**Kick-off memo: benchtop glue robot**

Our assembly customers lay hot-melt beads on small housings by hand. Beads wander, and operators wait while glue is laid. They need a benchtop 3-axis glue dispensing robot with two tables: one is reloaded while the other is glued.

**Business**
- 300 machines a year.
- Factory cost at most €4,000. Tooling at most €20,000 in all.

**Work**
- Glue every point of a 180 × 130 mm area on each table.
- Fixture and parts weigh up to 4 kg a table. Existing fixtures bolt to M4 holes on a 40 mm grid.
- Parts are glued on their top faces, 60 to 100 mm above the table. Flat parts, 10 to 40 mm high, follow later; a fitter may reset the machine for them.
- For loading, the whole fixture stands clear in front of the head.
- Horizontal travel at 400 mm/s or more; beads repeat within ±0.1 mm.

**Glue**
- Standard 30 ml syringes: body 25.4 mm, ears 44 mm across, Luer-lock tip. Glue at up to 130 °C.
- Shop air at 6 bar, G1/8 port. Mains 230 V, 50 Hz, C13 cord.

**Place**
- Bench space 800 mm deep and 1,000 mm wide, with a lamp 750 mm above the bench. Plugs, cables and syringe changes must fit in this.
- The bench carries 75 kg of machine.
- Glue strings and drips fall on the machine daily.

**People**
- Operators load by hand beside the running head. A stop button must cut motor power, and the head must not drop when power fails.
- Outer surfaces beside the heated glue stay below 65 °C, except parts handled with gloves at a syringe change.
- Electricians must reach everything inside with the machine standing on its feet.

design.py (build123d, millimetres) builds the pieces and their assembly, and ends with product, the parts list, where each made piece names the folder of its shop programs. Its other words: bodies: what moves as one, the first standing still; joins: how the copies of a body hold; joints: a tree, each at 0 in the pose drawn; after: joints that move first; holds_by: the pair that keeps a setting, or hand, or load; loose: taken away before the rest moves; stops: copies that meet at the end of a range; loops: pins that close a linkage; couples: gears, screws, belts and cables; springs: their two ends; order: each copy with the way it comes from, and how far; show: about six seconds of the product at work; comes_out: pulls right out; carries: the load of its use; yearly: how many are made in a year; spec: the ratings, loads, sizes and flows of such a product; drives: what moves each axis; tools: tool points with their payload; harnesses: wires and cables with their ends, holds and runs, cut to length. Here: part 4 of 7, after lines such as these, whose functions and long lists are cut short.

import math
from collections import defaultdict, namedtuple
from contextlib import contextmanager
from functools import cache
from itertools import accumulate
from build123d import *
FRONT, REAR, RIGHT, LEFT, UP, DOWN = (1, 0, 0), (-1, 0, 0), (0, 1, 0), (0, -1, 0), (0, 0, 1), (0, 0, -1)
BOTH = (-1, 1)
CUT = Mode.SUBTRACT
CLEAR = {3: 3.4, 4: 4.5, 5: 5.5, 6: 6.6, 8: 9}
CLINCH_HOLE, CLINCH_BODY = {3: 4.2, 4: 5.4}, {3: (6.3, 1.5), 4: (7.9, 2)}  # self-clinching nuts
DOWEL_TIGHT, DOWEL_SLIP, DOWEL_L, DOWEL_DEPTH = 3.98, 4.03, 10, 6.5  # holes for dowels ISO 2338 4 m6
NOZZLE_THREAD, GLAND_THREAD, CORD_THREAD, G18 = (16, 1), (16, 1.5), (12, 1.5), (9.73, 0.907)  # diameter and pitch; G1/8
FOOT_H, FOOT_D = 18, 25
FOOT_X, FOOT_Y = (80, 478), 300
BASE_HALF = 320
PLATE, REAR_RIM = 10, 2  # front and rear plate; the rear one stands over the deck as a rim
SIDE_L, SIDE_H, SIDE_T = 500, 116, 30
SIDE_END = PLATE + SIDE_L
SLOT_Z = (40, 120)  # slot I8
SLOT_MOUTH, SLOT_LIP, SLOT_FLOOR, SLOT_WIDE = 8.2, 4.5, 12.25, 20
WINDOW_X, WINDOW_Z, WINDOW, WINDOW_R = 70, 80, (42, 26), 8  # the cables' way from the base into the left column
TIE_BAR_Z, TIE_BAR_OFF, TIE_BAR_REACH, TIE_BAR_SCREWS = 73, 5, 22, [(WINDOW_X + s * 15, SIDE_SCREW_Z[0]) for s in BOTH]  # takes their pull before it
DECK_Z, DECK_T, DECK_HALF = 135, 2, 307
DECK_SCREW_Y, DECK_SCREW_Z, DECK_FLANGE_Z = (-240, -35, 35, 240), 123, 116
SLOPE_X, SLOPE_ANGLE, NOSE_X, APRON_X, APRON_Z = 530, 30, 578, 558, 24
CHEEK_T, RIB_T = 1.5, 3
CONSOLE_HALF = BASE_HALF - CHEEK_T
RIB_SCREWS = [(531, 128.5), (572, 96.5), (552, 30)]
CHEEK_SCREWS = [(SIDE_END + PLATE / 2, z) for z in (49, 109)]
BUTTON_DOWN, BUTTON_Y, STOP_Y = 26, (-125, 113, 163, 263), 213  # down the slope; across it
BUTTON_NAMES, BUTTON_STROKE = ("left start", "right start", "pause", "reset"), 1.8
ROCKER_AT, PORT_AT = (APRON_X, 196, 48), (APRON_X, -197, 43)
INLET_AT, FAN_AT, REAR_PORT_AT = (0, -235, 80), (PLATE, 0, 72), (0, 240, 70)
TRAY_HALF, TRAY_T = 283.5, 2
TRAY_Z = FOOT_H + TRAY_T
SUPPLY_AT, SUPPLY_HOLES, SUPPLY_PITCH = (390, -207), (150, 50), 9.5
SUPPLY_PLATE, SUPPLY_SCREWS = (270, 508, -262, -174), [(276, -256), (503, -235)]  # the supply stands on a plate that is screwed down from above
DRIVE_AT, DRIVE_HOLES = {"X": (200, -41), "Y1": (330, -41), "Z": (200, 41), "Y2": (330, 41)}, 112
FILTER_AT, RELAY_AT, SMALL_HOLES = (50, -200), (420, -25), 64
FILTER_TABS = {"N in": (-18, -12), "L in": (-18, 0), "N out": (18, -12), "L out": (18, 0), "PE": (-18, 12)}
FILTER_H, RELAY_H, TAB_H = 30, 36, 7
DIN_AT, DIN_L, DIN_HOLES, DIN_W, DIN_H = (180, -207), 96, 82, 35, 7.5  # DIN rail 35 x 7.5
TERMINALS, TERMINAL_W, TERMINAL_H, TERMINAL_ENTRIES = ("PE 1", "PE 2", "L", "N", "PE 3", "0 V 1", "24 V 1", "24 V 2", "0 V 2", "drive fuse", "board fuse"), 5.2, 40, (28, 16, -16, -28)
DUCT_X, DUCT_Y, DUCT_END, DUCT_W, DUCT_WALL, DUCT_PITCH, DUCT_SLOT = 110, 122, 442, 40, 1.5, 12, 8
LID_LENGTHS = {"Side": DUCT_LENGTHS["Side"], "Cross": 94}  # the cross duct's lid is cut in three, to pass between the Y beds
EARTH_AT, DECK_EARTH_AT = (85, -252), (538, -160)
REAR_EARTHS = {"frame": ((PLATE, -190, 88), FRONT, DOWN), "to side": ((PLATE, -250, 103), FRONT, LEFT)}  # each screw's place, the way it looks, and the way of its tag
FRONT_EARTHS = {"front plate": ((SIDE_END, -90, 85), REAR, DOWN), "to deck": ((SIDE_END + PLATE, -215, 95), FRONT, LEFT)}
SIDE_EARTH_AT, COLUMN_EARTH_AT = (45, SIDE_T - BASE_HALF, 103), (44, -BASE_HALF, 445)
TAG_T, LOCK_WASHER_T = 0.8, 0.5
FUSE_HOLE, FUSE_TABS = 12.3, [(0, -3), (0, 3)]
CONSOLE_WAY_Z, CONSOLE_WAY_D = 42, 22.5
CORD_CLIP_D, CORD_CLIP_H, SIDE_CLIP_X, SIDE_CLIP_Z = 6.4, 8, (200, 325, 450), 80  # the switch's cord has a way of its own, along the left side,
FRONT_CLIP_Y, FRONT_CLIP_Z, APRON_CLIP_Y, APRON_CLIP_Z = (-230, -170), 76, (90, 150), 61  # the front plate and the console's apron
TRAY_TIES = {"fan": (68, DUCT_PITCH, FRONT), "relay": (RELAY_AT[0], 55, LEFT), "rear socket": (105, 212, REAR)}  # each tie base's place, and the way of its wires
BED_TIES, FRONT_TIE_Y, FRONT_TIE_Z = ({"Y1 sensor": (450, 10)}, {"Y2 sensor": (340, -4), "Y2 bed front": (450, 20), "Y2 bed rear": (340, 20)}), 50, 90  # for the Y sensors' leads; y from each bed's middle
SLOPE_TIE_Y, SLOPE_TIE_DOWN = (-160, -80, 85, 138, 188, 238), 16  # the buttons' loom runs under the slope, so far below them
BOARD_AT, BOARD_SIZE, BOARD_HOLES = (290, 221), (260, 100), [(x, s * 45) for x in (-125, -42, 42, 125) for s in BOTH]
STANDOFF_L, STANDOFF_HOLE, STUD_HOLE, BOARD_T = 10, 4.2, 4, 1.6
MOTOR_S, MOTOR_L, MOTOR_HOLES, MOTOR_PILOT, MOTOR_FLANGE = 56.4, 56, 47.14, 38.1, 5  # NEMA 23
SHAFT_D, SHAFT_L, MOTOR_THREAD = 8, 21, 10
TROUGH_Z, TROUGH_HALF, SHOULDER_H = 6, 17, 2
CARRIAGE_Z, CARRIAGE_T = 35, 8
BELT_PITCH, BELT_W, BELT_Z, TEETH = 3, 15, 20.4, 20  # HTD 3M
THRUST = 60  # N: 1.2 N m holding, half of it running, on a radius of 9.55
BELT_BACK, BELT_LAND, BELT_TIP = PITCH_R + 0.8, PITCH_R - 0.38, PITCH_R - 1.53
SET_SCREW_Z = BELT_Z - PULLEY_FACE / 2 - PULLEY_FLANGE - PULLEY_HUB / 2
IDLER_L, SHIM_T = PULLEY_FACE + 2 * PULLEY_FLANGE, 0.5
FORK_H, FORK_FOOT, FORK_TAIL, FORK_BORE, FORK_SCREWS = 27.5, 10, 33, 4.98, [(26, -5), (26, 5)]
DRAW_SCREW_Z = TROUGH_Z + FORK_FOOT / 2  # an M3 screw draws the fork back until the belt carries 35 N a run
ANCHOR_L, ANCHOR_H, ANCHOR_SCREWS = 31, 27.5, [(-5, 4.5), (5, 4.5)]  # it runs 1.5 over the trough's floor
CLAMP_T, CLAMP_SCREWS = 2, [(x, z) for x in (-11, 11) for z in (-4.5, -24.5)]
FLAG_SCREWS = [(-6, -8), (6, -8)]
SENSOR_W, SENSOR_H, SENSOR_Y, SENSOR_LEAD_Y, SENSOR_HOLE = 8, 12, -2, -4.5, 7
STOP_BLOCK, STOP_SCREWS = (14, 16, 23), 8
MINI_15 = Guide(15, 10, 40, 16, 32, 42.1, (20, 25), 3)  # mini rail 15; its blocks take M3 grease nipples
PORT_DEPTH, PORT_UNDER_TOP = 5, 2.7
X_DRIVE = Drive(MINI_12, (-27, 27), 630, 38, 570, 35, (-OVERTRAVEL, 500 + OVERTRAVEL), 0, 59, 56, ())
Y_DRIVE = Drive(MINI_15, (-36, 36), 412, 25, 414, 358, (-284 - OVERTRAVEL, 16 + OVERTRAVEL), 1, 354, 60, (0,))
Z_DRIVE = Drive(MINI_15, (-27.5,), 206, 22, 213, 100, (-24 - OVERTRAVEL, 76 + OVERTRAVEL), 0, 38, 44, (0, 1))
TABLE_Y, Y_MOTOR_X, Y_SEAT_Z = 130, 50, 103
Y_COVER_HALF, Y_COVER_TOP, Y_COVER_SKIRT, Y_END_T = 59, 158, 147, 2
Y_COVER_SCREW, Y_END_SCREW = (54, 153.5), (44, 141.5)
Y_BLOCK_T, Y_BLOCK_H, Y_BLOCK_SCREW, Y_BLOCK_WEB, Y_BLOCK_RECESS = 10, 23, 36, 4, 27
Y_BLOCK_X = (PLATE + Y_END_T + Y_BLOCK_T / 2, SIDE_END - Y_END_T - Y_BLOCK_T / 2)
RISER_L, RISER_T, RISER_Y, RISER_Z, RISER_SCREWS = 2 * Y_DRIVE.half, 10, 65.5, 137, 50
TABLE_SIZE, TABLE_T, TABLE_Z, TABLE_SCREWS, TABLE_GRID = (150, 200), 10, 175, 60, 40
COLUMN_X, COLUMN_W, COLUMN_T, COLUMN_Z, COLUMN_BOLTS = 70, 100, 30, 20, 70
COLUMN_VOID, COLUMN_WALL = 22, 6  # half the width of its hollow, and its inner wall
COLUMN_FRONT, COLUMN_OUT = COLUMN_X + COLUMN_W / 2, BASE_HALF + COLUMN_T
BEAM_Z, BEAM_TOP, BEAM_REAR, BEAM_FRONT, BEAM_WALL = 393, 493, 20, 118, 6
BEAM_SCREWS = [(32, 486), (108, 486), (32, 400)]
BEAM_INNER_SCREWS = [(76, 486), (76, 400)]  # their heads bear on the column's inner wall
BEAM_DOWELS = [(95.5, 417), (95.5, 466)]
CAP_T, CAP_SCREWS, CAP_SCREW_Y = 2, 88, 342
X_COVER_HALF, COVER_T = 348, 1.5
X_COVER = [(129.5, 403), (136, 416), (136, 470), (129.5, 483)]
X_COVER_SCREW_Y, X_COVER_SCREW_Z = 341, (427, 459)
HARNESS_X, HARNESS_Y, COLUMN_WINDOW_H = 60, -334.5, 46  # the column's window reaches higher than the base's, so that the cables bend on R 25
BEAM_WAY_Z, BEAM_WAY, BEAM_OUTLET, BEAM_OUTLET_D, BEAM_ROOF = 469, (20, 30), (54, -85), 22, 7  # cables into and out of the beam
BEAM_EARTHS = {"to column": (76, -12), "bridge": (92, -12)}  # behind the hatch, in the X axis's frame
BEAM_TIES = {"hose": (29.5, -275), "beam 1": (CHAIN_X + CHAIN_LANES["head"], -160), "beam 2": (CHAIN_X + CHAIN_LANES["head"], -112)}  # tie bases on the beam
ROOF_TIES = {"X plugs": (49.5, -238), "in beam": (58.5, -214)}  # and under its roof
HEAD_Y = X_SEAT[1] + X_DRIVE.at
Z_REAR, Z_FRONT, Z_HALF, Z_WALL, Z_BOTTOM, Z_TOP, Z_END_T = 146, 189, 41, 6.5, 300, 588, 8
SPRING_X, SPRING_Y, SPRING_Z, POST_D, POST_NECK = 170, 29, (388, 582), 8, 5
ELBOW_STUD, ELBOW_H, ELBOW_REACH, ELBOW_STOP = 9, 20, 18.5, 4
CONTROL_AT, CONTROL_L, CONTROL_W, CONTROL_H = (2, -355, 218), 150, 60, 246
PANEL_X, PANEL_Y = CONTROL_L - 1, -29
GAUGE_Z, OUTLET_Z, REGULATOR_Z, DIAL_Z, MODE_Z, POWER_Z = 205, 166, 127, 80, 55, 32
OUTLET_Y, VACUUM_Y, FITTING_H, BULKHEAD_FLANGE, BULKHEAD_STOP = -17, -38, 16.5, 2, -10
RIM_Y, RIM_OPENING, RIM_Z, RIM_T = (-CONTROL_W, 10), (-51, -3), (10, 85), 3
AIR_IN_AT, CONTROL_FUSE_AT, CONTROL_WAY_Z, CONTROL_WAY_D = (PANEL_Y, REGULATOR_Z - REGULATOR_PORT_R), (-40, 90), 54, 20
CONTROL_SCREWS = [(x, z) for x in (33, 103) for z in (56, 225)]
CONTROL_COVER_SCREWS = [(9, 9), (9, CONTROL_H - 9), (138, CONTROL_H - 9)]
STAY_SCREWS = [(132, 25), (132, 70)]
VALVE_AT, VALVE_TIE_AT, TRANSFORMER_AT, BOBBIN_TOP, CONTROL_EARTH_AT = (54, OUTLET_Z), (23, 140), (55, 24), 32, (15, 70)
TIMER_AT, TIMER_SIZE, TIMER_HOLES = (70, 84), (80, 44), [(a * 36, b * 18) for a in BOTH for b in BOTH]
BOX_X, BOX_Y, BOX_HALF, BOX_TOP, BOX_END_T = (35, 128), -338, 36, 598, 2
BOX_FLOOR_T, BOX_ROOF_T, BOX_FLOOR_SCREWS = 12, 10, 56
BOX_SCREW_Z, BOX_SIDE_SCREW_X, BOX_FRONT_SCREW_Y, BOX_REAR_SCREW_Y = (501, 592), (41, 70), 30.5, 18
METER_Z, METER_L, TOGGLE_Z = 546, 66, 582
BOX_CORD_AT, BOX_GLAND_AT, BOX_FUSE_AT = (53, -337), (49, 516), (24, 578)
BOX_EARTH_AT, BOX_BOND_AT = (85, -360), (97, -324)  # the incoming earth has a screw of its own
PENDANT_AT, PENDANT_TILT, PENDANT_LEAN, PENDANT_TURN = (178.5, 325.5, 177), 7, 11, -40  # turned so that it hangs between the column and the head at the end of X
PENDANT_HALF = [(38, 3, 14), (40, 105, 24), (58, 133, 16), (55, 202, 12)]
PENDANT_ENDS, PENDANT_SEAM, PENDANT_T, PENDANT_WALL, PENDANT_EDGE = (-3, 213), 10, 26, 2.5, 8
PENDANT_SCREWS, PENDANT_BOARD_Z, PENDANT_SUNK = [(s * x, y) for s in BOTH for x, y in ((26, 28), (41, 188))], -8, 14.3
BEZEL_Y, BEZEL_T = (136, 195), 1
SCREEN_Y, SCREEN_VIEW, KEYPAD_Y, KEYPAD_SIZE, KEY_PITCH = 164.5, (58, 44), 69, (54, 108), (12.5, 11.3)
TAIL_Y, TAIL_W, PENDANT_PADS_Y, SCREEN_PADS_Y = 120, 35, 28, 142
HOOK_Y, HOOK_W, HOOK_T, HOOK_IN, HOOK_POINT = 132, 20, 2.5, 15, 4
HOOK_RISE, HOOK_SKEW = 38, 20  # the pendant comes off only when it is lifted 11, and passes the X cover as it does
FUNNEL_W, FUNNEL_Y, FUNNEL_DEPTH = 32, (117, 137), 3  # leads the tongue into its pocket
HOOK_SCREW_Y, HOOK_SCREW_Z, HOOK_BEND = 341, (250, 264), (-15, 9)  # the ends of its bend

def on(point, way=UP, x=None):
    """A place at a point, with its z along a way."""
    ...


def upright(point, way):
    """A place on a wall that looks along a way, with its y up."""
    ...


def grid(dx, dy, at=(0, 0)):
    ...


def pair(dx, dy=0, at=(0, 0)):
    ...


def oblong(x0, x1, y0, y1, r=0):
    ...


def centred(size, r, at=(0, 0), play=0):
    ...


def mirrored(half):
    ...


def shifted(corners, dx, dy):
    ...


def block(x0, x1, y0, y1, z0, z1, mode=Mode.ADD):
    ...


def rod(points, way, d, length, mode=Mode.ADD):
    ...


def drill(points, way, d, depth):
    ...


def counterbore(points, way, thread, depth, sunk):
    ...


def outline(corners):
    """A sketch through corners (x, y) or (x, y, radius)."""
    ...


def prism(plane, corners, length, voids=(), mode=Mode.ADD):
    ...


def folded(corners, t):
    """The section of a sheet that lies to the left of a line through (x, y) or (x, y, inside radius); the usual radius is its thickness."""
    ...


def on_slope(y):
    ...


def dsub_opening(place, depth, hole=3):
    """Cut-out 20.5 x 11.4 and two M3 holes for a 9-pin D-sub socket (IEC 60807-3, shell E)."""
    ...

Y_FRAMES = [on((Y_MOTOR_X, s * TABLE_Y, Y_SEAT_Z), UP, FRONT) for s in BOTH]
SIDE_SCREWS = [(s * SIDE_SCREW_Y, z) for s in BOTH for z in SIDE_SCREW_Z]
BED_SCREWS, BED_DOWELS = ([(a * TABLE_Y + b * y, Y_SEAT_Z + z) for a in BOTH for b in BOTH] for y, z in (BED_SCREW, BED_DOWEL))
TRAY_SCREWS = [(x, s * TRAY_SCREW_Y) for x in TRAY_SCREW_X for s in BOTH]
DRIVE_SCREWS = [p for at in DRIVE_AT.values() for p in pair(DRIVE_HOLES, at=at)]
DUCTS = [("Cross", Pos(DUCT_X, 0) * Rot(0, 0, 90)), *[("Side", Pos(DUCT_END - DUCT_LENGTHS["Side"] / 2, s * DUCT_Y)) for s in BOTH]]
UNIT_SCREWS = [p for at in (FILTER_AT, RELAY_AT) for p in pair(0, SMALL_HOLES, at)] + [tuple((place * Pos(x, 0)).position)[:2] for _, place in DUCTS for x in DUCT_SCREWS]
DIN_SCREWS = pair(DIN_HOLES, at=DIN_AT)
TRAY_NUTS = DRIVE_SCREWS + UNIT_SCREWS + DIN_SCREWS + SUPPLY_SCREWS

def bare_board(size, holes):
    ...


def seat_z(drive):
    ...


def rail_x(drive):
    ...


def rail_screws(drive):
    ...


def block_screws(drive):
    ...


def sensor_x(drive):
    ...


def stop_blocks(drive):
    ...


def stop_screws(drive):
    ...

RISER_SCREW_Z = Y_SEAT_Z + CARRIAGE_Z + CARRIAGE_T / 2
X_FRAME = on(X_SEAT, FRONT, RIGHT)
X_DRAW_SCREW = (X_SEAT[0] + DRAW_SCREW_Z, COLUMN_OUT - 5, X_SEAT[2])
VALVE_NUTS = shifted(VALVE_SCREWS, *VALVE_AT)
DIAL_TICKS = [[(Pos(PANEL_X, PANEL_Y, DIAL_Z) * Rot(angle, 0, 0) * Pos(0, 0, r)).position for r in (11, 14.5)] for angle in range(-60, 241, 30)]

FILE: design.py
def make_control_chassis():
    t, reach = COVER_T, COVER_T + 0.3 - CONTROL_W
    with BuildPart() as chassis:
        prism(Plane.XY.offset(t + 0.3), folded([(PANEL_X, reach), (PANEL_X, 0), (0, 0), (0, reach)], t), CONTROL_H - 2 * t - 0.6)
        chamfer(chassis.edges().filter_by(Axis.X).group_by(Axis.Y)[0], 1)
        for z in (0, CONTROL_H - 3.3):  # room for the cover's bends
            block(0, PANEL_X, -4, 0, z, z + 3.3, CUT)
        for y, z, d in ((PANEL_Y, GAUGE_Z, 40.5), (OUTLET_Y, OUTLET_Z, 14.3), (VACUUM_Y, OUTLET_Z, 10.3), (PANEL_Y, REGULATOR_Z, 30.5), (PANEL_Y, DIAL_Z, 7.3)):
            drill([(PANEL_X, y, z)], REAR, d, t)
        with Locations(*[(PANEL_X, PANEL_Y, z) for z in (MODE_Z, POWER_Z)]):
            Box(3 * t, 28.5, 11, mode=CUT)
        with Locations(*[on((a + b) / 2, FRONT, b - a) for a, b in DIAL_TICKS]):
            Box(3.5, 0.3, 0.6, mode=CUT)
        drill([(0, *AIR_IN_AT), (0, VACUUM_Y, OUTLET_Z)], FRONT, 14.3, t)  # supply and exhaust
        drill([(0, *CONTROL_FUSE_AT)], FRONT, FUSE_HOLE, t)
        for points, d in ((CONTROL_SCREWS, CLEAR[5]), (STAY_SCREWS, CLEAR[4]), (CONTROL_COVER_SCREWS + VALVE_NUTS, CLINCH_HOLE[3]), (pair(SMALL_HOLES, at=TRANSFORMER_AT), CLEAR[4]),
                          (shifted(TIMER_HOLES, *TIMER_AT), STANDOFF_HOLE), ([CONTROL_EARTH_AT], STUD_HOLE), ([(HARNESS_X - CONTROL_AT[0], CONTROL_WAY_Z)], GLAND_THREAD[0] + 0.3)):
            drill([(x, 0, z) for x, z in points], LEFT, d, t)
    return chassis.part


def make_control_cover():
    t, lip = COVER_T, 15
    with BuildPart() as cover:
        prism(Plane.YZ.offset(PANEL_X - CONTROL_L), folded([(t, CONTROL_H - lip), (t, CONTROL_H), (-CONTROL_W, CONTROL_H), (-CONTROL_W, 0), (t, 0), (t, lip)], t), CONTROL_L)
        drill([(x, 0, z) for x, z in CONTROL_COVER_SCREWS], RIGHT, CLEAR[3], t)
    return cover.part


def make_control_rim():
    """Stands round the switches on the panel; x across, y up."""
    (left, right), (inner_left, inner_right), (sill, top) = RIM_Y, RIM_OPENING, RIM_Z
    with BuildPart() as rim:
        prism(Plane.XY, [(left, 0, 3), (right, 0, 4), (right, top, 2), (inner_right, top), (inner_right, sill, 2), (inner_left, sill, 2), (inner_left, top), (left, top)], RIM_T)
    return rim.part


def make_control_stay():
    """Braces the controller's front against the column."""
    rear = COLUMN_FRONT - CONTROL_AT[0]
    with BuildPart() as stay:
        prism(Plane.YZ.offset(rear), [(2, 2), (12, 2, 3), (12, 84, 2), (8, 88, 4.5), (8, 93, 1), (0, 93), (0, 18), (2, 14, 4.5)], PANEL_X - rear)  # round inside corners
        drill([(x, 0, z) for x, z in STAY_SCREWS], RIGHT, 4, 10)
    return stay.part


def make_timer_board():
    return bare_board(TIMER_SIZE, TIMER_HOLES)


# ---------------------------------------------------------------- Temperature box; x from its rear face, y from its middle

BOX_L, BOX_INNER = BOX_X[1] - BOX_X[0], BOX_HALF - COVER_T


def box_plate(thickness, screw_z):
    with BuildPart() as plate:
        block(BOX_END_T, BOX_L - BOX_END_T, -BOX_INNER, BOX_INNER, 0, thickness)
        for s in BOTH:
            drill([(x - BOX_X[0], s * BOX_INNER, screw_z) for x in BOX_SIDE_SCREW_X], (0, -s, 0), 3, 9)
            drill([(BOX_L - BOX_END_T, s * BOX_FRONT_SCREW_Y, screw_z)], REAR, 3, 9)
            drill([(BOX_END_T, s * BOX_REAR_SCREW_Y, screw_z)], FRONT, 3, 9)
    return plate.part


def make_box_floor():
    with BuildPart() as floor:
        add(box_plate(BOX_FLOOR_T, BOX_SCREW_Z[0] - BEAM_TOP))
        block(BEAM_REAR - BOX_X[0], BOX_END_T, -COLUMN_OUT - BOX_Y, -BASE_HALF - BOX_Y, 0, CAP_T)  # caps the column behind the box
        fillet([edge for edge in floor.edges().filter_by(Axis.Z).group_by(Axis.X)[1] if edge.length < BOX_FLOOR_T / 2], 5.5)
        counterbore([(COLUMN_X - BOX_X[0] + x, -CAP_SCREW_Y - BOX_Y, BOX_FLOOR_T) for x, _ in pair(BOX_FLOOR_SCREWS)], DOWN, 4, BOX_FLOOR_T, 4.5)
        drill([(BOX_CORD_AT[0] - BOX_X[0], BOX_CORD_AT[1] - BOX_Y, 0)], UP, CORD_THREAD[0], BOX_FLOOR_T)
        drill([(x - BOX_X[0], y - BOX_Y, BOX_FLOOR_T) for x, y in (BOX_EARTH_AT, BOX_BOND_AT)], DOWN, 4, 9)
    return floor.part


def make_box_roof():
    return box_plate(BOX_ROOF_T, BOX_SCREW_Z[1] - BOX_TOP + BOX_ROOF_T)


def make_box_side():
    with BuildPart() as side:
        prism(Plane.XY, oblong(BOX_END_T + 0.2, BOX_L - BOX_END_T - 0.2, 1, BOX_TOP - BEAM_TOP, 1), COVER_T)
        drill([(x - BOX_X[0], z - BEAM_TOP, 0) for x in BOX_SIDE_SCREW_X for z in BOX_SCREW_Z], UP, CLEAR[3], COVER_T)
    return side.part


def make_box_gland_side():
    with BuildPart() as side:
        add(make_box_side())
        drill([(BOX_GLAND_AT[0] - BOX_X[0], BOX_GLAND_AT[1] - BEAM_TOP, 0)], UP, GLAND_THREAD[0] + 0.3, COVER_T)
    return side.part


def box_end(foot, screw_y):
    with BuildPart() as end:
        prism(Plane.XY, oblong(-BOX_HALF, BOX_HALF, foot, BOX_TOP - BEAM_TOP, 3), BOX_END_T)
        drill([(s * screw_y, z - BEAM_TOP, 0) for s in BOTH for z in BOX_SCREW_Z], UP, CLEAR[3], BOX_END_T)
    return end.part


def make_box_back():
    with BuildPart() as back:
        add(box_end(CAP_T + 0.3, BOX_REAR_SCREW_Y))
        drill([(-BOX_FUSE_AT[0], BOX_FUSE_AT[1] - BEAM_TOP, 0)], UP, FUSE_HOLE, BOX_END_T)
        drill([(BOX_FUSE_AT[0], BOX_FUSE_AT[1] - BEAM_TOP, 0)], UP, STUD_HOLE, BOX_END_T)
    return back.part


def make_box_front():
    with BuildPart() as front:
        add(box_end(1, BOX_FRONT_SCREW_Y))
        with Locations((0, METER_Z - BEAM_TOP)):
            Box(45.2, 45.2, 3 * BOX_END_T, mode=CUT)  # meter 48 cutout
        drill([(0, TOGGLE_Z - BEAM_TOP, 0)], UP, 6.2, BOX_END_T)
    return front.part


# ---------------------------------------------------------------- Pendant

PENDANT = Pos(PENDANT_AT) * Rot(PENDANT_TILT, -PENDANT_LEAN, PENDANT_TURN) * on((0, 0, 0), FRONT, RIGHT)
PENDANT_PORT = on((0, 5.5, -17.2), LEFT, FRONT)
PENDANT_OUTLINE = [(0, PENDANT_ENDS[0], 150), *PENDANT_HALF, (0, PENDANT_ENDS[1], 200), *mirrored(PENDANT_HALF)[len(PENDANT_HALF):]]
HOOK_POCKET = Pos(0, HOOK_Y, -PENDANT_T) * Rot(-HOOK_RISE, 0, 0)
HOOK_WAY, HOOK_DRIFT = Vector(UP).rotate(Axis.Y, HOOK_SKEW), math.tan(math.radians(HOOK_SKEW))
HOOK_ARM = Plane(PENDANT * HOOK_POCKET * on((0, 0, 0), RIGHT))
HOOK = on(Axis((COLUMN_FRONT, HOOK_SCREW_Y, 0), UP).intersect(HOOK_ARM), (0, HOOK_ARM.z_dir.Y, HOOK_ARM.z_dir.Z), FRONT)  # y along its bend


@cache
def pendant_form(inset=0, play=0):
    """The pendant's outer form, or one that lies so far inside it; play narrows its sides further."""
    with BuildPart() as form:
        with BuildSketch(Plane.XY.offset(inset - PENDANT_T)):
            add(outline(PENDANT_OUTLINE))
            if inset:
                offset(amount=-inset - play)
        extrude(amount=PENDANT_T - 2 * inset, dir=UP)
        fillet(form.faces().filter_by(Axis.Z).edges(), PENDANT_EDGE - inset)
    return form.part


def pendant_band(y0, y1, z0, z1, mode=Mode.INTERSECT):
    block(-PENDANT_ENDS[1], PENDANT_ENDS[1], y0, y1, z0, z1, mode)


def make_pendant_front():
    inside = -PENDANT_WALL
    with BuildPart() as shell:
        add(pendant_form())
        pendant_band(BEZEL_Y[0] - 0.25, BEZEL_Y[1] + 0.25, -PENDANT_T, 0, CUT)
        add(pendant_form(BEZEL_T, 0.2))
        pendant_band(*PENDANT_ENDS, -PENDANT_SEAM, 1)
        add(pendant_form(PENDANT_WALL), mode=CUT)
        rod([(x, y, inside) for x, y in PENDANT_SCREWS], DOWN, 7, inside - PENDANT_BOARD_Z)
        with Locations((0, KEYPAD_Y, inside - 1)):  # ribs behind the keys
            with GridLocations(1, 2 * KEY_PITCH[1], 1, 5):
                Box(KEYPAD_SIZE[0] + 14, 2, 2)
            with GridLocations(2 * KEY_PITCH[0], 1, 2, 1):
                Box(2, 8 * KEY_PITCH[1], 2)
        drill([(x, y, PENDANT_BOARD_Z) for x, y in PENDANT_SCREWS], UP, 2.3, 6)
        prism(Plane.XY.offset(inside), centred(SCREEN_VIEW, 1, (0, SCREEN_Y), 0.3), PENDANT_WALL, mode=CUT)
        prism(Plane.XY.offset(-0.6), centred(KEYPAD_SIZE, 4, (0, KEYPAD_Y), 0.3), 1, mode=CUT)
        block(-TAIL_W / 2 - 1, TAIL_W / 2 + 1, TAIL_Y - 1, TAIL_Y + 1, inside, 0, CUT)  # the keypad's tail
    return shell.part


def make_pendant_back():
    floor, port, half = -PENDANT_T, PENDANT_PORT.position, HOOK_W / 2 + 0.3
    run = FUNNEL_DEPTH / math.cos(math.radians(HOOK_RISE))
    throat = (HOOK_POCKET * Pos(run * HOOK_DRIFT, 0, run)).position
    boss = [(FUNNEL_Y[0] - 4, 1), (HOOK_Y + 13, 1), (HOOK_Y + 13, 15), (HOOK_Y + 5, 15), (HOOK_Y - 3, 5.5)]
    with BuildPart() as shell:
        add(pendant_form())
        add(pendant_form(PENDANT_WALL), mode=CUT)
        with BuildPart():  # seat for the socket
            add(pendant_form(BEZEL_T))
            block(-19, 19, PENDANT_ENDS[0], port.Y + 2 * PENDANT_WALL, floor, 0, Mode.INTERSECT)
        pendant_band(*PENDANT_ENDS, floor - 1, -PENDANT_SEAM)
        rod([(x, y, floor + 1) for x, y in PENDANT_SCREWS], UP, 10, PENDANT_BOARD_Z - BOARD_T - floor - 1)
        counterbore([(x, y, floor) for x, y in PENDANT_SCREWS], UP, 3, PENDANT_T, PENDANT_SUNK)
        prism(Plane.YZ.offset(-FUNNEL_W / 2), [(y, floor + z) for y, z in boss], FUNNEL_W + PENDANT_WALL)  # pocket for the hook
        prism(Plane(HOOK_POCKET * Plane.XZ.location), [(x + z * HOOK_DRIFT, z) for x, z, _ in oblong(-half, half, -2 * HOOK_T, HOOK_IN)], HOOK_T + 0.3, mode=CUT)
        for z, corners in ((0, oblong(-FUNNEL_W / 2, FUNNEL_W / 2, *FUNNEL_Y)), (FUNNEL_DEPTH, shifted(oblong(-half + 0.1, half - 0.1, -3.4, -0.1), throat.X, throat.Y))):
            with BuildSketch(Plane.XY.offset(floor + z)):
                add(outline(corners))
        loft(mode=CUT)
        block(-16, 16, PENDANT_ENDS[0], port.Y, port.Z - 6.5, 0, CUT)  # the socket lies sunk, so that its plug meets the shell
        with BuildSketch(Plane(PENDANT_PORT).offset(-PENDANT_WALL)):  # pockets for the socket's nuts
            with Locations(*pair(25)):
                RegularPolygon(2.9, 6, major_radius=False, rotation=30)
        extrude(amount=-PENDANT_WALL, mode=CUT)
        dsub_opening(PENDANT_PORT, 2 * PENDANT_WALL, CLEAR[3])
    return shell.part


def make_pendant_bezel():
    """The dark mask round the screen; it wraps over both sides as far as the seam."""
    with BuildPart() as bezel:
        add(pendant_form())
        pendant_band(*BEZEL_Y, 0.2 - PENDANT_SEAM, 1)
        add(pendant_form(BEZEL_T), mode=CUT)
        prism(Plane.XY.offset(-BEZEL_T), centred(SCREEN_VIEW, 1, (0, SCREEN_Y), 0.3), BEZEL_T, mode=CUT)
    return bezel.part


def make_pendant_board():
    with BuildPart() as board:
        prism(Plane.XY, mirrored([(34, 20, 2), (34, 110, 2), (50, 136, 2), (48, 196, 2)]), BOARD_T)
        drill([(x, y, 0) for x, y in PENDANT_SCREWS], UP, 3.2, BOARD_T)
    return board.part


def make_pendant_hook():
    """An angle on the column's front, whose pointed tongue rises into the pocket in the pendant's back; the origin lies at its outer corner."""
    t, root, half = HOOK_T, 4, HOOK_W / 2
    arm = Rot(0, -HOOK_ARM.z_dir.get_angle(Plane(HOOK).z_dir), 0)
    knee = (arm * Pos(root, 0)).position

    def on_column(y, z):
        return (HOOK.inverse() * Pos(COLUMN_FRONT, y, z)).position

    edge = [(half, -3, 1), (half, HOOK_IN - 1.5 * HOOK_POINT, 1), (half - HOOK_POINT, HOOK_IN, 1)]
    tongue = [(*tuple(((HOOK * arm).inverse() * PENDANT * HOOK_POCKET * Pos(z * HOOK_DRIFT - x, 0, z)).position)[:2], r) for x, z, r in mirrored(edge)]
    foot = [(*tuple(on_column(HOOK_SCREW_Y + s * 7, HOOK_SCREW_Z[0] - 7))[1:], 3) for s in BOTH]
    inner, outer = HOOK_BEND
    with BuildPart() as hook:
        prism(Plane.XZ.offset(-outer), folded([(knee.X, knee.Z), (0, 0), (0, -root)], t), outer - inner)
        prism(Plane(arm).offset(-t), [(root, inner), *tongue, (4 * root, outer, 2), (root, outer)], t)
        prism(Plane.YZ, [(inner, -root), (inner, -3 * root, 2), *foot, (outer, -root)], t)
        drill([on_column(HOOK_SCREW_Y, z) for z in HOOK_SCREW_Z], FRONT, CLEAR[4], t)
    return hook.part


# ---------------------------------------------------------------- Where each copy goes, in the order of assembly

PLACES = defaultdict(list)
BODIES = defaultdict(list, frame=[])
JOINS, JOINTS, STOPS, COUPLES, DRIVES = [], [], [], [], []
BENCHES = [("frame", [])]  # the body and the steps of the machine, and of each group that is being built beside it
SCREW_NAMES = {"Cap": "ISO4762", "Button": "ISO7380", "Countersunk": "ISO10642", "Hexagon": "ISO4017", "Set": "ISO4026", "Tapping": "TAPPING"}
SCREWS, EARTH_TAGS, TIE_BASES, RAIL_TERMINALS = {}, {}, {}, {}
END_STOPS, BUFFERS, TRAVELS = defaultdict(list), {}, {}  # of each axis, at the motor's end and at the idler's
HERE = Location()


def at(frame, *point):
    return [round(c, 3) for c in (frame * Pos(*point)).position]


def toward(frame, way=UP):
    return [round(c, 5) for c in (frame * Pos(way)).position - frame.position]


def put(name, *places, body=None):
    """Adds copies of a piece and gives their names."""
    copies = [f"{name}-{len(PLACES[name]) + k + 1}" for k in range(len(places))]
    PLACES[name] += places
    BODIES[body or BENCHES[-1][0]] += copies
    return copies


def step(copies, way=None, travel=40, **words):
    BENCHES[-1][1].append({"put": copies, **({"from": list(way), "travel": travel} if way else {}), **words})
    return copies


def begin(name, place=HERE):
    return step(put(name, place))


def fit(name, *places, way=UP, travel=40, body=None):
    """Puts copies on in one step; they come from a way in their own frame."""
    return step(put(name, *places, body=body), toward(places[0], way), travel)


# The screws of the pulleys, forks, carriages and the head are set with thread locker, those of the holder with one for 200 C
def screws(size, points, way, frame=HERE, sideways=None, sunk=3):
    """The points lie under the heads, which look along way; where there is little room they are brought in sideways."""
    kind, thread = size.split()
    name = f"{kind} screw {thread}"
    SCREWS[name] = f"{SCREW_NAMES[kind]} {thread}"
    copies, length = put(name, *[frame * on(p, way) for p in points]), float(thread.split("x")[1])
    if sideways:
        step(copies, path=[toward(frame, Vector(way) * (length + sunk + 0.5)), list(sideways)])
    else:
        step(copies, toward(frame, way), length + 8)


def join(copies, others, how):
    JOINS.extend([a, b, how] for a in copies for b in others)


def dowels(points, way, host):
    """They stand half out of a face that looks along way."""
    join(fit("Dowel", *[on(p, way) * Pos(0, 0, -DOWEL_L / 2) for p in points], travel=15), host, "press")


def clinch_nuts(thread, points, way, sheet, frame=HERE):
    """They stand on a face that looks along way."""
    join(fit(f"Clinch nut M{thread}", *[frame * on(p, way) for p in points], travel=15), sheet, "press")


@contextmanager
def aside(group, way=None, travel=40, body=None, **words):
    """Builds a group beside the machine, then puts it on."""
    BENCHES.append((body or BENCHES[-1][0], []))
    yield
    steps = BENCHES.pop()[1]
    BENCHES[-1][1].append({"group": group, "steps": steps})
    step([f"@{group}"], way, travel, **words)


@contextmanager
def riding(body):
    BENCHES.append((body, BENCHES[-1][1]))
    yield
    BENCHES.pop()


def belt_drive(axis, kind, drive, frame, forward=1, speed=500, outlet=0, brake=False):
    """Guides, motor, idler, belt, sensor and stop blocks of one axis, on its bed; outlet turns the motor's cable to another side."""
    base, slide, rotor, idler = BENCHES[-1][0], f"{axis} slide", f"{axis} rotor", f"{axis} idler"
    seat, out, turn = seat_z(drive), toward(frame), -360 / (TEETH * BELT_PITCH)
    phase = Rot(0, 0, turn * (drive.at % BELT_PITCH))
    shaft = frame * phase
    fit(f"{kind} rail", *[frame * Pos(rail_x(drive), y, seat) for y in drive.rails])
    screws(f"Cap M3x{drive.guide.height + 2}", [(x, y, seat + drive.guide.height - 4.5) for x, y in rail_screws(drive)], UP, frame)
    run = rail_x(drive) + drive.rail_l / 2 - drive.at + drive.blocks + 60
    for s in BOTH:
        fit(f"Ball block {drive.guide.width}", *[frame * Pos(drive.at + s * drive.blocks, y, seat) for y in drive.rails], way=FRONT, travel=run, body=slide)
    if drive.guide is MINI_15:
        for s in BOTH:
            face = drive.at + s * (drive.blocks + MINI_15.long / 2)
            fit("Grease nipple", *[frame * upright((face, y, CARRIAGE_Z - PORT_UNDER_TOP), (s, 0, 0)) for y in drive.rails], travel=10, body=slide)
    if drive.stops:
        END_STOPS[axis] += fit("Stop block", *[frame * Pos(x, y, seat) for x, y in stop_blocks(drive)])
        screws("Cap M4x30", [(x, y, seat + STOP_BLOCK[2]) for x, y in stop_screws(drive)], UP, frame)
    with aside(f"{axis} motor", toward(frame, DOWN), 100, rotor):
        unit, case = "Brake motor" if brake else "Motor", frame * Rot(0, 0, outlet)
        motor = put(f"{unit} case", case, body=base) + put(f"{unit} shaft", shaft)
        step(motor + (put("Motor brake", case, body=base) if brake else []))
        pulley = fit("Pulley", shaft)
        screws("Set M4x4", [(SHAFT_D / 2 + 3.5, 0, SET_SCREW_Z)], FRONT, shaft)
        screws("Set M4x4", [(0, SHAFT_D / 2 + 4, SET_SCREW_Z)], RIGHT, shaft)
    screws("Cap M4x12", [(x, y, -MOTOR_FLANGE) for x, y in grid(MOTOR_HOLES, MOTOR_HOLES)], DOWN, frame)
    sensor = frame * Pos(sensor_x(drive), SENSOR_Y, TROUGH_Z)
    fit("Sensor grommet", frame * Pos(drive.lead, SENSOR_LEAD_Y, TROUGH_Z))
    fit("Home sensor", sensor)
    screws("Cap M3x10", [(x, 0, 5) for x, _ in pair(17)], UP, sensor)
    foot, wheel, hanger = frame * Pos(drive.centres, 0, TROUGH_Z), frame * Pos(drive.centres, 0, BELT_Z), frame * Pos(drive.at, 0, CARRIAGE_Z)
    seats = [wheel * on((0, 0, s * (IDLER_L / 2 - 5)), (0, 0, s)) for s in BOTH]
    with aside(f"{axis} tensioner", out, 50):  # fork, belt and anchor are made up on the bench and go in as one; the slack loop slips over the pulley's flange
        fork = begin("Idler fork", foot)
        with aside(f"{axis} idler", toward(frame, REAR), 30):
            roller = step(put("Idler", wheel * phase, body=idler))
            fit("Idler spacer", wheel * Pos(0, 0, 5 - IDLER_L / 2))
            for place in seats:
                outer = put("Bearing outer ring", place, body=idler)
                step(outer + put("Bearing inner ring", place), toward(place), 10)
                join(outer, roller, "press")
                fit("Shim", place * Pos(0, 0, 5), travel=5)
        join(fit("Idler pin", foot * Pos(0, 0, 1.3)), fork, "press")
        belt = step(put(f"{kind} belt", frame), in_place="threaded")
        with riding(slide):
            anchor = step(put("Belt anchor", hanger), path=[toward(frame, (0, -3, 0)), toward(frame, (0, 0, 40))])
            fit("Belt clamp", hanger * on((0, BELT_BACK, 0), RIGHT, FRONT))
            screws("Button M3x8", [(x, BELT_BACK + CLAMP_T, z) for x, z in CLAMP_SCREWS], RIGHT, hanger)
    screws("Cap M4x16", [(x, y, FORK_FOOT) for x, y in FORK_SCREWS], UP, foot)
    name = f"{axis} axis"
    JOINTS.append({"name": name, "type": "slide", "on": base, "moves": slide, "at": at(frame, drive.at, drive.rails[0], seat + drive.guide.height),
                   "axis": toward(frame, (forward, 0, 0)), "range": sorted(forward * end for end in drive.ends)})
    JOINTS.extend({"name": body, "type": "hinge", "on": base, "moves": body, "at": at(frame, x, 0, z), "axis": out} for body, x, z in ((rotor, 0, -20), (idler, drive.centres, BELT_Z)))
    TRAVELS[axis] = [forward * end for end in drive.ends]
    COUPLES.append({"follows": rotor, "drive": name, "ratio": forward * turn, "between": pulley + anchor, "belt": belt[0]})  # the anchor is no wheel: the belt pulls it along
    COUPLES.append({"follows": idler, "drive": rotor, "between": roller + pulley, "belt": belt[0]})
    DRIVES.append({"joint": name, "by": motor, "rated": THRUST, "peak": 2 * THRUST, "speed": speed, "brake": brake})


def carriage(axis, name, drive, frame, dy=0):
    hanger = frame * Pos(drive.at, 0, CARRIAGE_Z)
    with aside(f"{axis} carriage", toward(frame), 60):
        begin(name, hanger * Pos(0, -dy))
        fit("Home flag", hanger, way=DOWN)
        screws("Button M3x6", [(x, y, -1) for x, y in FLAG_SCREWS], DOWN, hanger, sideways=toward(frame, (0, -20, 0)))
        BUFFERS[axis] = [fit("Buffer", hanger * on((s * drive.half, drive.rails[0], CARRIAGE_T / 2), (s, 0, 0)), travel=15)[0] for s in BOTH]
        if drive is Z_DRIVE:
            fit("Spring post", on((Z_REAR + CARRIAGE_Z, HEAD_Y + SPRING_Y, SPRING_Z[0]), REAR))
    screws("Cap M3x8", [(x, y, 4.8) for x, y in block_screws(drive)], UP, hanger)
    screws("Cap M3x12", [(x, y, 4.8) for x, y in ANCHOR_SCREWS], UP, hanger)


def hand_set(name, place, axis, limits, unit):
    """A knob or rocker that turns inside its bought unit."""
    JOINTS.append({"name": name, "type": "hinge", "on": "frame", "moves": name, "at": at(place, 0, 0, 1), "axis": toward(place, axis), "range": limits, "holds_by": unit})


def rocker_switch(name, housing, rocker, place, panel):
    unit = step(put(housing, place) + put(rocker, place, body=name), toward(place))
    join(unit[:1], panel, "snap")
    hand_set(name, place, LEFT, [0, 16], unit)


def push_button(name, place):
    unit = step(put("Push button", place) + put("Push button cap", place, body=name), toward(place))
    JOINTS.append({"name": name, "type": "slide", "on": "frame", "moves": name, "at": at(place, 0, 0, -1), "axis": toward(place, DOWN), "range": [0, BUTTON_STROKE], "holds_by": unit})
    STOPS.append({"joint": name, "at": BUTTON_STROKE, "between": unit[::-1]})


def dsub_socket(place):
    fit("D-sub socket", place, travel=15)
    fit("Jack screw", *[place * Pos(x, 0, 1) for x, _ in pair(25)], travel=15)


def fuse_holder(name, place, panel):
    fit(name, place)
    fit("Fuse holder nut", place * on((0, 0, -panel), DOWN), travel=32)


def elbow(name, place):
    """A swivelling push-in elbow in a G1/8 port."""
    unit = step(put(f"{name} body", place) + put(f"{name} stud", place) + put(f"{name} collar", place * on((ELBOW_REACH, 0, ELBOW_H), FRONT)), toward(place), 10)
    join(unit[1:], unit[:1], "press")  # the body swivels on its stud and the collar slides


def standing_board(name, place, holes, sheet):
    """A board on standoffs; the place lies on the sheet's far face."""
    join(fit("Standoff", *[place * Pos(x, y) for x, y in holes], way=DOWN, travel=15), sheet, "press")
    fit(name, place * Pos(0, 0, STANDOFF_L), travel=60)
    screws("Button M3x6", [(x, y, STANDOFF_L + BOARD_T) for x, y in holes], UP, place)


def tie_bases(host, places):
    """Each is stuck on where a harness is tied."""
    for name, place in places.items():
        base = fit("Tie base", place, travel=10)
        join(base, host, "glue")
        TIE_BASES[name] = base[0]


def earth_tag(name, place):
    """A toothed washer bites through the coat under each tag."""
    seat = place * Pos(0, 0, LOCK_WASHER_T)
    EARTH_TAGS[name] = fit("Toothed washer", place, travel=15) + fit("Earth tag", seat, travel=15)
    return seat * Pos(0, 0, TAG_T)


def earth_stud(place, sheet, thickness, *names):
    """A stud in a sheet, and on it a tag with a nut of its own for each name; the place lies on the sheet's near face."""
    join(fit("Earth stud", place * Pos(0, 0, -thickness), way=DOWN, travel=15), sheet, "press")
    for name in names:
        seat = earth_tag(name, place)
        fit("Nut M4", seat, travel=15)
        place = seat * Pos(0, 0, 3.2) * Rot(0, 0, -135)


def earth_screw(name, place, length=8):
    screws(f"Button M4x{length}", [(0, 0, 0)], UP, earth_tag(name, place))


def bonding_screws(size, points, way, frame, sideways=None):
    """They earth a cover: the seats are masked, and a toothed washer lies under each head."""
    fit("Small toothed washer", *[frame * on(p, way) for p in points], travel=5)
    screws(size, [Vector(p) + Vector(way) * LOCK_WASHER_T for p in points], way, frame, sideways)


Y_AXES = list(zip(("Y1", "Y2"), Y_FRAMES))
TABLE_X = Y_MOTOR_X + Y_DRIVE.at
FRONT_PORT, REAR_PORT = upright(PORT_AT, FRONT), upright(REAR_PORT_AT, REAR)
CONSOLE_PORTS = {kind: upright((SIDE_END + PLATE, s * DUCT_Y, CONSOLE_WAY_Z), FRONT) for kind, s in zip(("Switch", "Button"), BOTH)}
SIDE_CLIPS = [on((x, SIDE_T - BASE_HALF, SIDE_CLIP_Z), RIGHT, FRONT) for x in SIDE_CLIP_X]
FRONT_CLIPS = [on((SIDE_END, y, FRONT_CLIP_Z), REAR, RIGHT) for y in FRONT_CLIP_Y]
APRON_CLIPS = [on((APRON_X - DECK_T, y, APRON_CLIP_Z), REAR, RIGHT) for y in APRON_CLIP_Y]
TIE_BAR = Pos(WINDOW_X, SIDE_T - BASE_HALF + TIE_BAR_OFF, TIE_BAR_Z)
TERMINAL_ROW = [Pos(*DIN_AT, TRAY_Z) * Pos((k - (len(TERMINALS) + 1) / 2) * TERMINAL_W, 0) for k in range(len(TERMINALS) + 2)]  # with a stop at each end
COLUMN_BOLT_AT = [(x, z) for x, _ in pair(COLUMN_BOLTS, at=(COLUMN_X, 0)) for z in SLOT_Z]

def build_base():
    begin("Rear plate")
    for axis, frame in Y_AXES:
        with aside(f"{axis} axis", FRONT, 40):
            bed = begin("Y bed", frame)
            for x, way in ((PLATE, REAR), (SIDE_END, FRONT)):
                dowels([(x, y, z) for y, z in BED_DOWELS if y * frame.position.Y > 0], way, bed)
            belt_drive(axis, "Y", Y_DRIVE, frame)
            ends = [x - Y_MOTOR_X for x in Y_BLOCK_X]
            END_STOPS[axis] += fit("Y end block", *[frame * Pos(x, 0, seat_z(Y_DRIVE)) for x in ends])[1:]
            screws("Cap M4x30", [(x, s * Y_BLOCK_SCREW, seat_z(Y_DRIVE) + Y_BLOCK_H) for x in ends for s in BOTH], UP, frame)
            screws("Hexagon M3x16", [(ends[1] + Y_BLOCK_WEB / 2, 0, DRAW_SCREW_Z)], FRONT, frame)
    for s, name in zip(BOTH, ("Left base side", "Right base side")):
        with aside(name.lower(), FRONT, 40):
            begin(name, on((PLATE + SIDE_L / 2, s * BASE_HALF, FOOT_H), UP, (-s, 0, 0)))
            fit("Slot nut", *[on((x, s * (BASE_HALF - SLOT_LIP), z), (0, s, 0), FRONT) for x, z in COLUMN_BOLT_AT], way=REAR, travel=120)
            fit("Foot", *[Pos(x, s * FOOT_Y, FOOT_H) for x in FOOT_X], way=DOWN, travel=15)
            if s < 0:
                wall = SIDE_T - BASE_HALF
                join(fit("Harness sleeve", upright((WINDOW_X, wall, WINDOW_Z), RIGHT)), ["Left base side-1"], "press")
                fit("Tie bar spacer", *[on((x, wall, z), RIGHT) for x, z in TIE_BAR_SCREWS], travel=10)
                fit("Tie bar", TIE_BAR, way=RIGHT)
                screws("Cap M4x16", [(x, wall + TIE_BAR_OFF + TRAY_T, z) for x, z in TIE_BAR_SCREWS], RIGHT)
    fit("Front plate", Pos(SIDE_END, 0), way=FRONT)
    for kind, place in CONSOLE_PORTS.items():
        fit(f"{kind} connector", place)
        fit("Connector nut", place * on((0, 0, -PLATE), DOWN), travel=15)
    for face, s in ((0, -1), (SIDE_END + PLATE, 1)):
        screws("Cap M6x20", [(face - s * 6, y, z) for y, z in SIDE_SCREWS], (s, 0, 0))
        screws("Cap M5x16", [(face - s * 5, y, z) for y, z in BED_SCREWS], (s, 0, 0))
    inlet, fan = upright(INLET_AT, REAR), upright(FAN_AT, FRONT)
    fit("Mains inlet", inlet)
    screws("Countersunk M3x10", [(x, 0, 3) for x, _ in pair(40)], UP, inlet)
    fit("Fan", fan)
    screws("Cap M4x30", [(x, y, 25) for x, y in grid(50, 50)], UP, fan)
    dsub_socket(REAR_PORT)
    for name, place in {**REAR_EARTHS, **FRONT_EARTHS, "side": (SIDE_EARTH_AT, RIGHT, REAR)}.items():
        earth_screw(name, on(*place))
    join(fit("Cord clip", *SIDE_CLIPS, travel=15), ["Left base side-1"], "glue")
    join(fit("Cord clip", *FRONT_CLIPS, travel=15), ["Front plate-1"], "glue")
    tie_bases(["Front plate-1"], {f"front {side}": on((SIDE_END, s * FRONT_TIE_Y, FRONT_TIE_Z), REAR, RIGHT) for side, s in zip(("left", "right"), BOTH)})
    tie_bases(["Y bed-1"], {name: on((x, y - TABLE_Y, Y_SEAT_Z), DOWN, FRONT) for name, (x, y) in BED_TIES[0].items()})
    tie_bases(["Y bed-2"], {name: on((x, TABLE_Y + y, Y_SEAT_Z), DOWN, REAR) for name, (x, y) in BED_TIES[1].items()})


def close_base():
    """When all is wired, the ducts' lids go in between the Y beds. The deck slides in from the front, and its looms are plugged in while it still stands 120 out."""
    for (kind, place), duct in zip(DUCTS, ("Cross duct-1", "Side duct-1", "Side duct-2")):
        for k in (-1, 1, 0) if kind == "Cross" else (0,):
            lid = place * Pos(k * (LID_LENGTHS[kind] + 1), 0, TRAY_Z + DUCT_W)
            path = [move for move in ((0, 0, 25), (0, -round(lid.position.Y), 0), (0, 0, 120)) if any(move)]
            join(step(put(f"{kind} duct lid", lid), path=path), [duct], "snap")
    for kind, place in CONSOLE_PORTS.items():
        fit(f"{kind} loom plug", place * Rot(0, 0, 180 * (kind == "Button")))
    with aside("deck", FRONT, SIDE_END + 2 * PLATE):
        deck = begin("Deck")
        clinch_nuts(4, [(PLATE + DECK_T, y, DECK_SCREW_Z) for y in DECK_SCREW_Y], FRONT, deck)
        for y, way in ((RIB_T - CONSOLE_HALF, UP), (CONSOLE_HALF, DOWN)):
            join(fit("Console rib", upright((SIDE_END, y, APRON_Z), LEFT), way=way), deck, "weld")
        for name, y in zip(BUTTON_NAMES, BUTTON_Y):
            push_button(f"{name} button", on_slope(y))
        fit("Push button nut", *[on_slope(y) * on((0, 0, -DECK_T), DOWN) for y in BUTTON_Y])
        step(put("Stop button body", on_slope(STOP_Y)) + put("Stop button head", on_slope(STOP_Y), body="stop button"), toward(on_slope(STOP_Y)))
        fit("Stop button nut", on_slope(STOP_Y) * on((0, 0, -DECK_T), DOWN))
        rocker_switch("mains switch", "Mains switch", "Mains rocker", on(ROCKER_AT, FRONT, UP), deck)
        dsub_socket(FRONT_PORT)
        fit("Nut M3", *[FRONT_PORT * on((x, 0, -DECK_T), DOWN, RIGHT) for x, _ in pair(25)], travel=15)
        earth_stud(on((*DECK_EARTH_AT, APRON_Z + DECK_T), UP, LEFT), deck, DECK_T, "deck")
        join(fit("Cord clip", *APRON_CLIPS, travel=15), deck, "glue")
        tie_bases(deck, {f"slope {k}": on_slope(y) * on((0, -SLOPE_TIE_DOWN, -DECK_T), DOWN, FRONT) for k, y in enumerate(SLOPE_TIE_Y, 1)})
    screws("Cap M4x10", [(4, y, DECK_SCREW_Z) for y in DECK_SCREW_Y], REAR)
    for s, y in zip(BOTH, (-CONSOLE_HALF, BASE_HALF)):
        fit("Console end", upright((SIDE_END, y, APRON_Z), LEFT), way=(0, 0, -s))
        screws("Button M3x6", [(x, s * BASE_HALF, z) for x, z in RIB_SCREWS + CHEEK_SCREWS], (0, s, 0))


def build_electrics():
    top, din = Pos(0, 0, TRAY_Z), Pos(*DIN_AT, TRAY_Z)
    with aside("electrics", DOWN, 60):
        tray = begin("Tray", Pos(0, 0, FOOT_H))
        clinch_nuts(4, [(x, y, FOOT_H) for x, y in TRAY_NUTS], DOWN, tray)
        earth_stud(on((*EARTH_AT, TRAY_Z), UP, REAR), tray, TRAY_T, "inlet", "tray")
        standing_board("Motion board", Pos(*BOARD_AT, FOOT_H), BOARD_HOLES, tray)
        with aside("power supply", UP):
            begin("Supply plate", top * Pos(SUPPLY_AT))
            fit("Power supply", top * Pos(*SUPPLY_AT, TRAY_T))
            screws("Button M4x6", [(x, y, 0) for x, y in grid(*SUPPLY_HOLES, SUPPLY_AT)], DOWN, top)
        screws("Button M4x8", [(x, y, TRAY_T) for x, y in SUPPLY_SCREWS], UP, top)
        fit("Stepper drive", *[top * Pos(x, y) * Rot(0, 0, 180 * (y < 0)) for x, y in DRIVE_AT.values()])
        screws("Button M4x8", [(x, y, 4) for x, y in DRIVE_SCREWS], UP, top)
        can, relay = (top * Pos(p) * Rot(0, 0, 90) for p in (FILTER_AT, RELAY_AT))
        step(put("Mains filter", can) + put("Filter terminal", *[can * Pos(*p, FILTER_H) for name, p in FILTER_TABS.items() if name != "PE"]), UP)
        fit("Stop relay", relay)
        for kind, place in DUCTS:
            fit(f"{kind} duct", top * place)
        screws("Button M4x6", [(x, y, DUCT_WALL) for x, y in UNIT_SCREWS], UP, top)
        rail = fit("DIN rail", din)
        screws("Button M4x6", [(x, y, 1) for x, y in DIN_SCREWS], UP, top)
        blocks = ["Rail stop", *["Earth terminal" if net.startswith("PE") else "Rail terminal" for net in TERMINALS[:-2]], "Drive fuse terminal", "Fuse terminal", "Rail stop"]
        row = [fit(name, place)[0] for name, place in zip(blocks, TERMINAL_ROW)]
        join(row, rail, "snap")
        RAIL_TERMINALS.update(zip(TERMINALS, row[1:]))
        tie_bases(tray, {name: top * on((x, y, 0), UP, way) for name, (x, y, way) in TRAY_TIES.items()})
    screws("Button M4x8", [(x, y, FOOT_H) for x, y in TRAY_SCREWS], DOWN)


def build_tables():
    for axis, frame in Y_AXES:
        middle = Pos(0, frame.position.Y)
        with riding(f"{axis} slide"):
            carriage(axis, "Y carriage", Y_DRIVE, frame)
            for s in BOTH:
                fit("Riser", middle * on((TABLE_X, s * RISER_Y, RISER_Z), UP, (s, 0, 0)))
                screws("Cap M4x12", [(TABLE_X + x, s * (RISER_Y + RISER_T / 2 - 4), RISER_SCREW_Z) for x, _ in pair(RISER_SCREWS)], (0, s, 0), middle)
        fit("Y cover", middle * Pos(PLATE + SIDE_L / 2, 0, Y_COVER_TOP))
        for face, way in ((PLATE, REAR), (SIDE_END, FRONT)):
            fit("Y end plate", middle * upright((face - way[0] * Y_END_T, 0, DECK_Z), way), way=RIGHT)
            for size, (y, z) in (("Button M4x10", Y_END_SCREW), ("Button M3x8", Y_COVER_SCREW)):
                screws(size, [(face, s * y, z) for s in BOTH], way, middle)
        with riding(f"{axis} slide"):
            fit("Table", middle * Pos(TABLE_X, 0, TABLE_Z))
            screws("Cap M5x16", [(x, y, TABLE_Z - 6) for x, y in grid(TABLE_SCREWS, 2 * RISER_Y, (TABLE_X, 0))], UP, middle)


def build_bridge():
    with aside("bridge", UP, 160):
        beam = begin("Beam", X_FRAME)
        for s in BOTH:
            dowels([(x, s * BASE_HALF, z) for x, z in BEAM_DOWELS], (0, s, 0), beam)
        belt_drive("X", "X", X_DRIVE, X_FRAME)
        with riding("X slide"):
            carriage("X", "X carriage", X_DRIVE, X_FRAME)
        fit("Beam grommet", Pos(*BEAM_OUTLET, BEAM_TOP))
        for name, point in BEAM_EARTHS.items():
            earth_screw(name, X_FRAME * on((*point, 0), DOWN, RIGHT))
        tie_bases(beam, {name: on((*p, BEAM_TOP - BEAM_ROOF), DOWN, RIGHT) for name, p in ROOF_TIES.items()})
        tie_bases(beam, {name: on((*p, BEAM_TOP), UP, RIGHT) for name, p in BEAM_TIES.items()})
        with aside("left column", LEFT, 40):
            begin("Left column", Pos(COLUMN_X, -BASE_HALF))
            fit("Beam inlet grommet", upright((HARNESS_X, -BASE_HALF, BEAM_WAY_Z), RIGHT))
            earth_screw("column", on(COLUMN_EARTH_AT, RIGHT, UP))
            fit("Column grommet", on((HARNESS_X, 1.5 - COLUMN_OUT, CONTROL_AT[2] + CONTROL_WAY_Z), LEFT))
        fit("Right column", Pos(COLUMN_X, BASE_HALF), way=RIGHT)
        for s in BOTH:
            screws("Cap M5x35", [(x, s * (COLUMN_OUT - 5.5), z) for x, z in BEAM_SCREWS], (0, s, 0))
            screws("Cap M5x16", [(x, s * (BASE_HALF + COLUMN_WALL), z) for x, z in BEAM_INNER_SCREWS], (0, s, 0))
        screws("Cap M3x35", [X_DRAW_SCREW], RIGHT)
    for s in BOTH:
        screws("Cap M8x30", [(x, s * (COLUMN_OUT - 10), z) for x, z in COLUMN_BOLT_AT], (0, s, 0))
    fit("Column cap", Pos(COLUMN_X, BASE_HALF, BEAM_TOP))
    screws("Button M4x10", [(COLUMN_X + x, CAP_SCREW_Y, BEAM_TOP + CAP_T) for x, _ in pair(CAP_SCREWS)], UP)
    END_STOPS["X"] += fit("X cover block", *[on((COLUMN_FRONT, s * X_COVER_SCREW_Y, sum(X_COVER_SCREW_Z) / 2), (0, 0, s), FRONT) for s in BOTH], way=FRONT)
    fit("X cover", Pos(COLUMN_FRONT, 0, BEAM_Z), way=FRONT)
    screws("Button M4x25", [(X_COVER[1][0], s * X_COVER_SCREW_Y, z) for s in BOTH for z in X_COVER_SCREW_Z], FRONT)


BOX = Pos(BOX_X[0], BOX_Y, BEAM_TOP)
CORD_GLAND = Pos(*BOX_CORD_AT, BEAM_TOP + BOX_FLOOR_T)
BOX_GLAND = upright((BOX_GLAND_AT[0], BOX_Y + BOX_HALF, BOX_GLAND_AT[1]), RIGHT)
BOX_HEIGHTS = [z - BEAM_TOP for z in BOX_SCREW_Z]
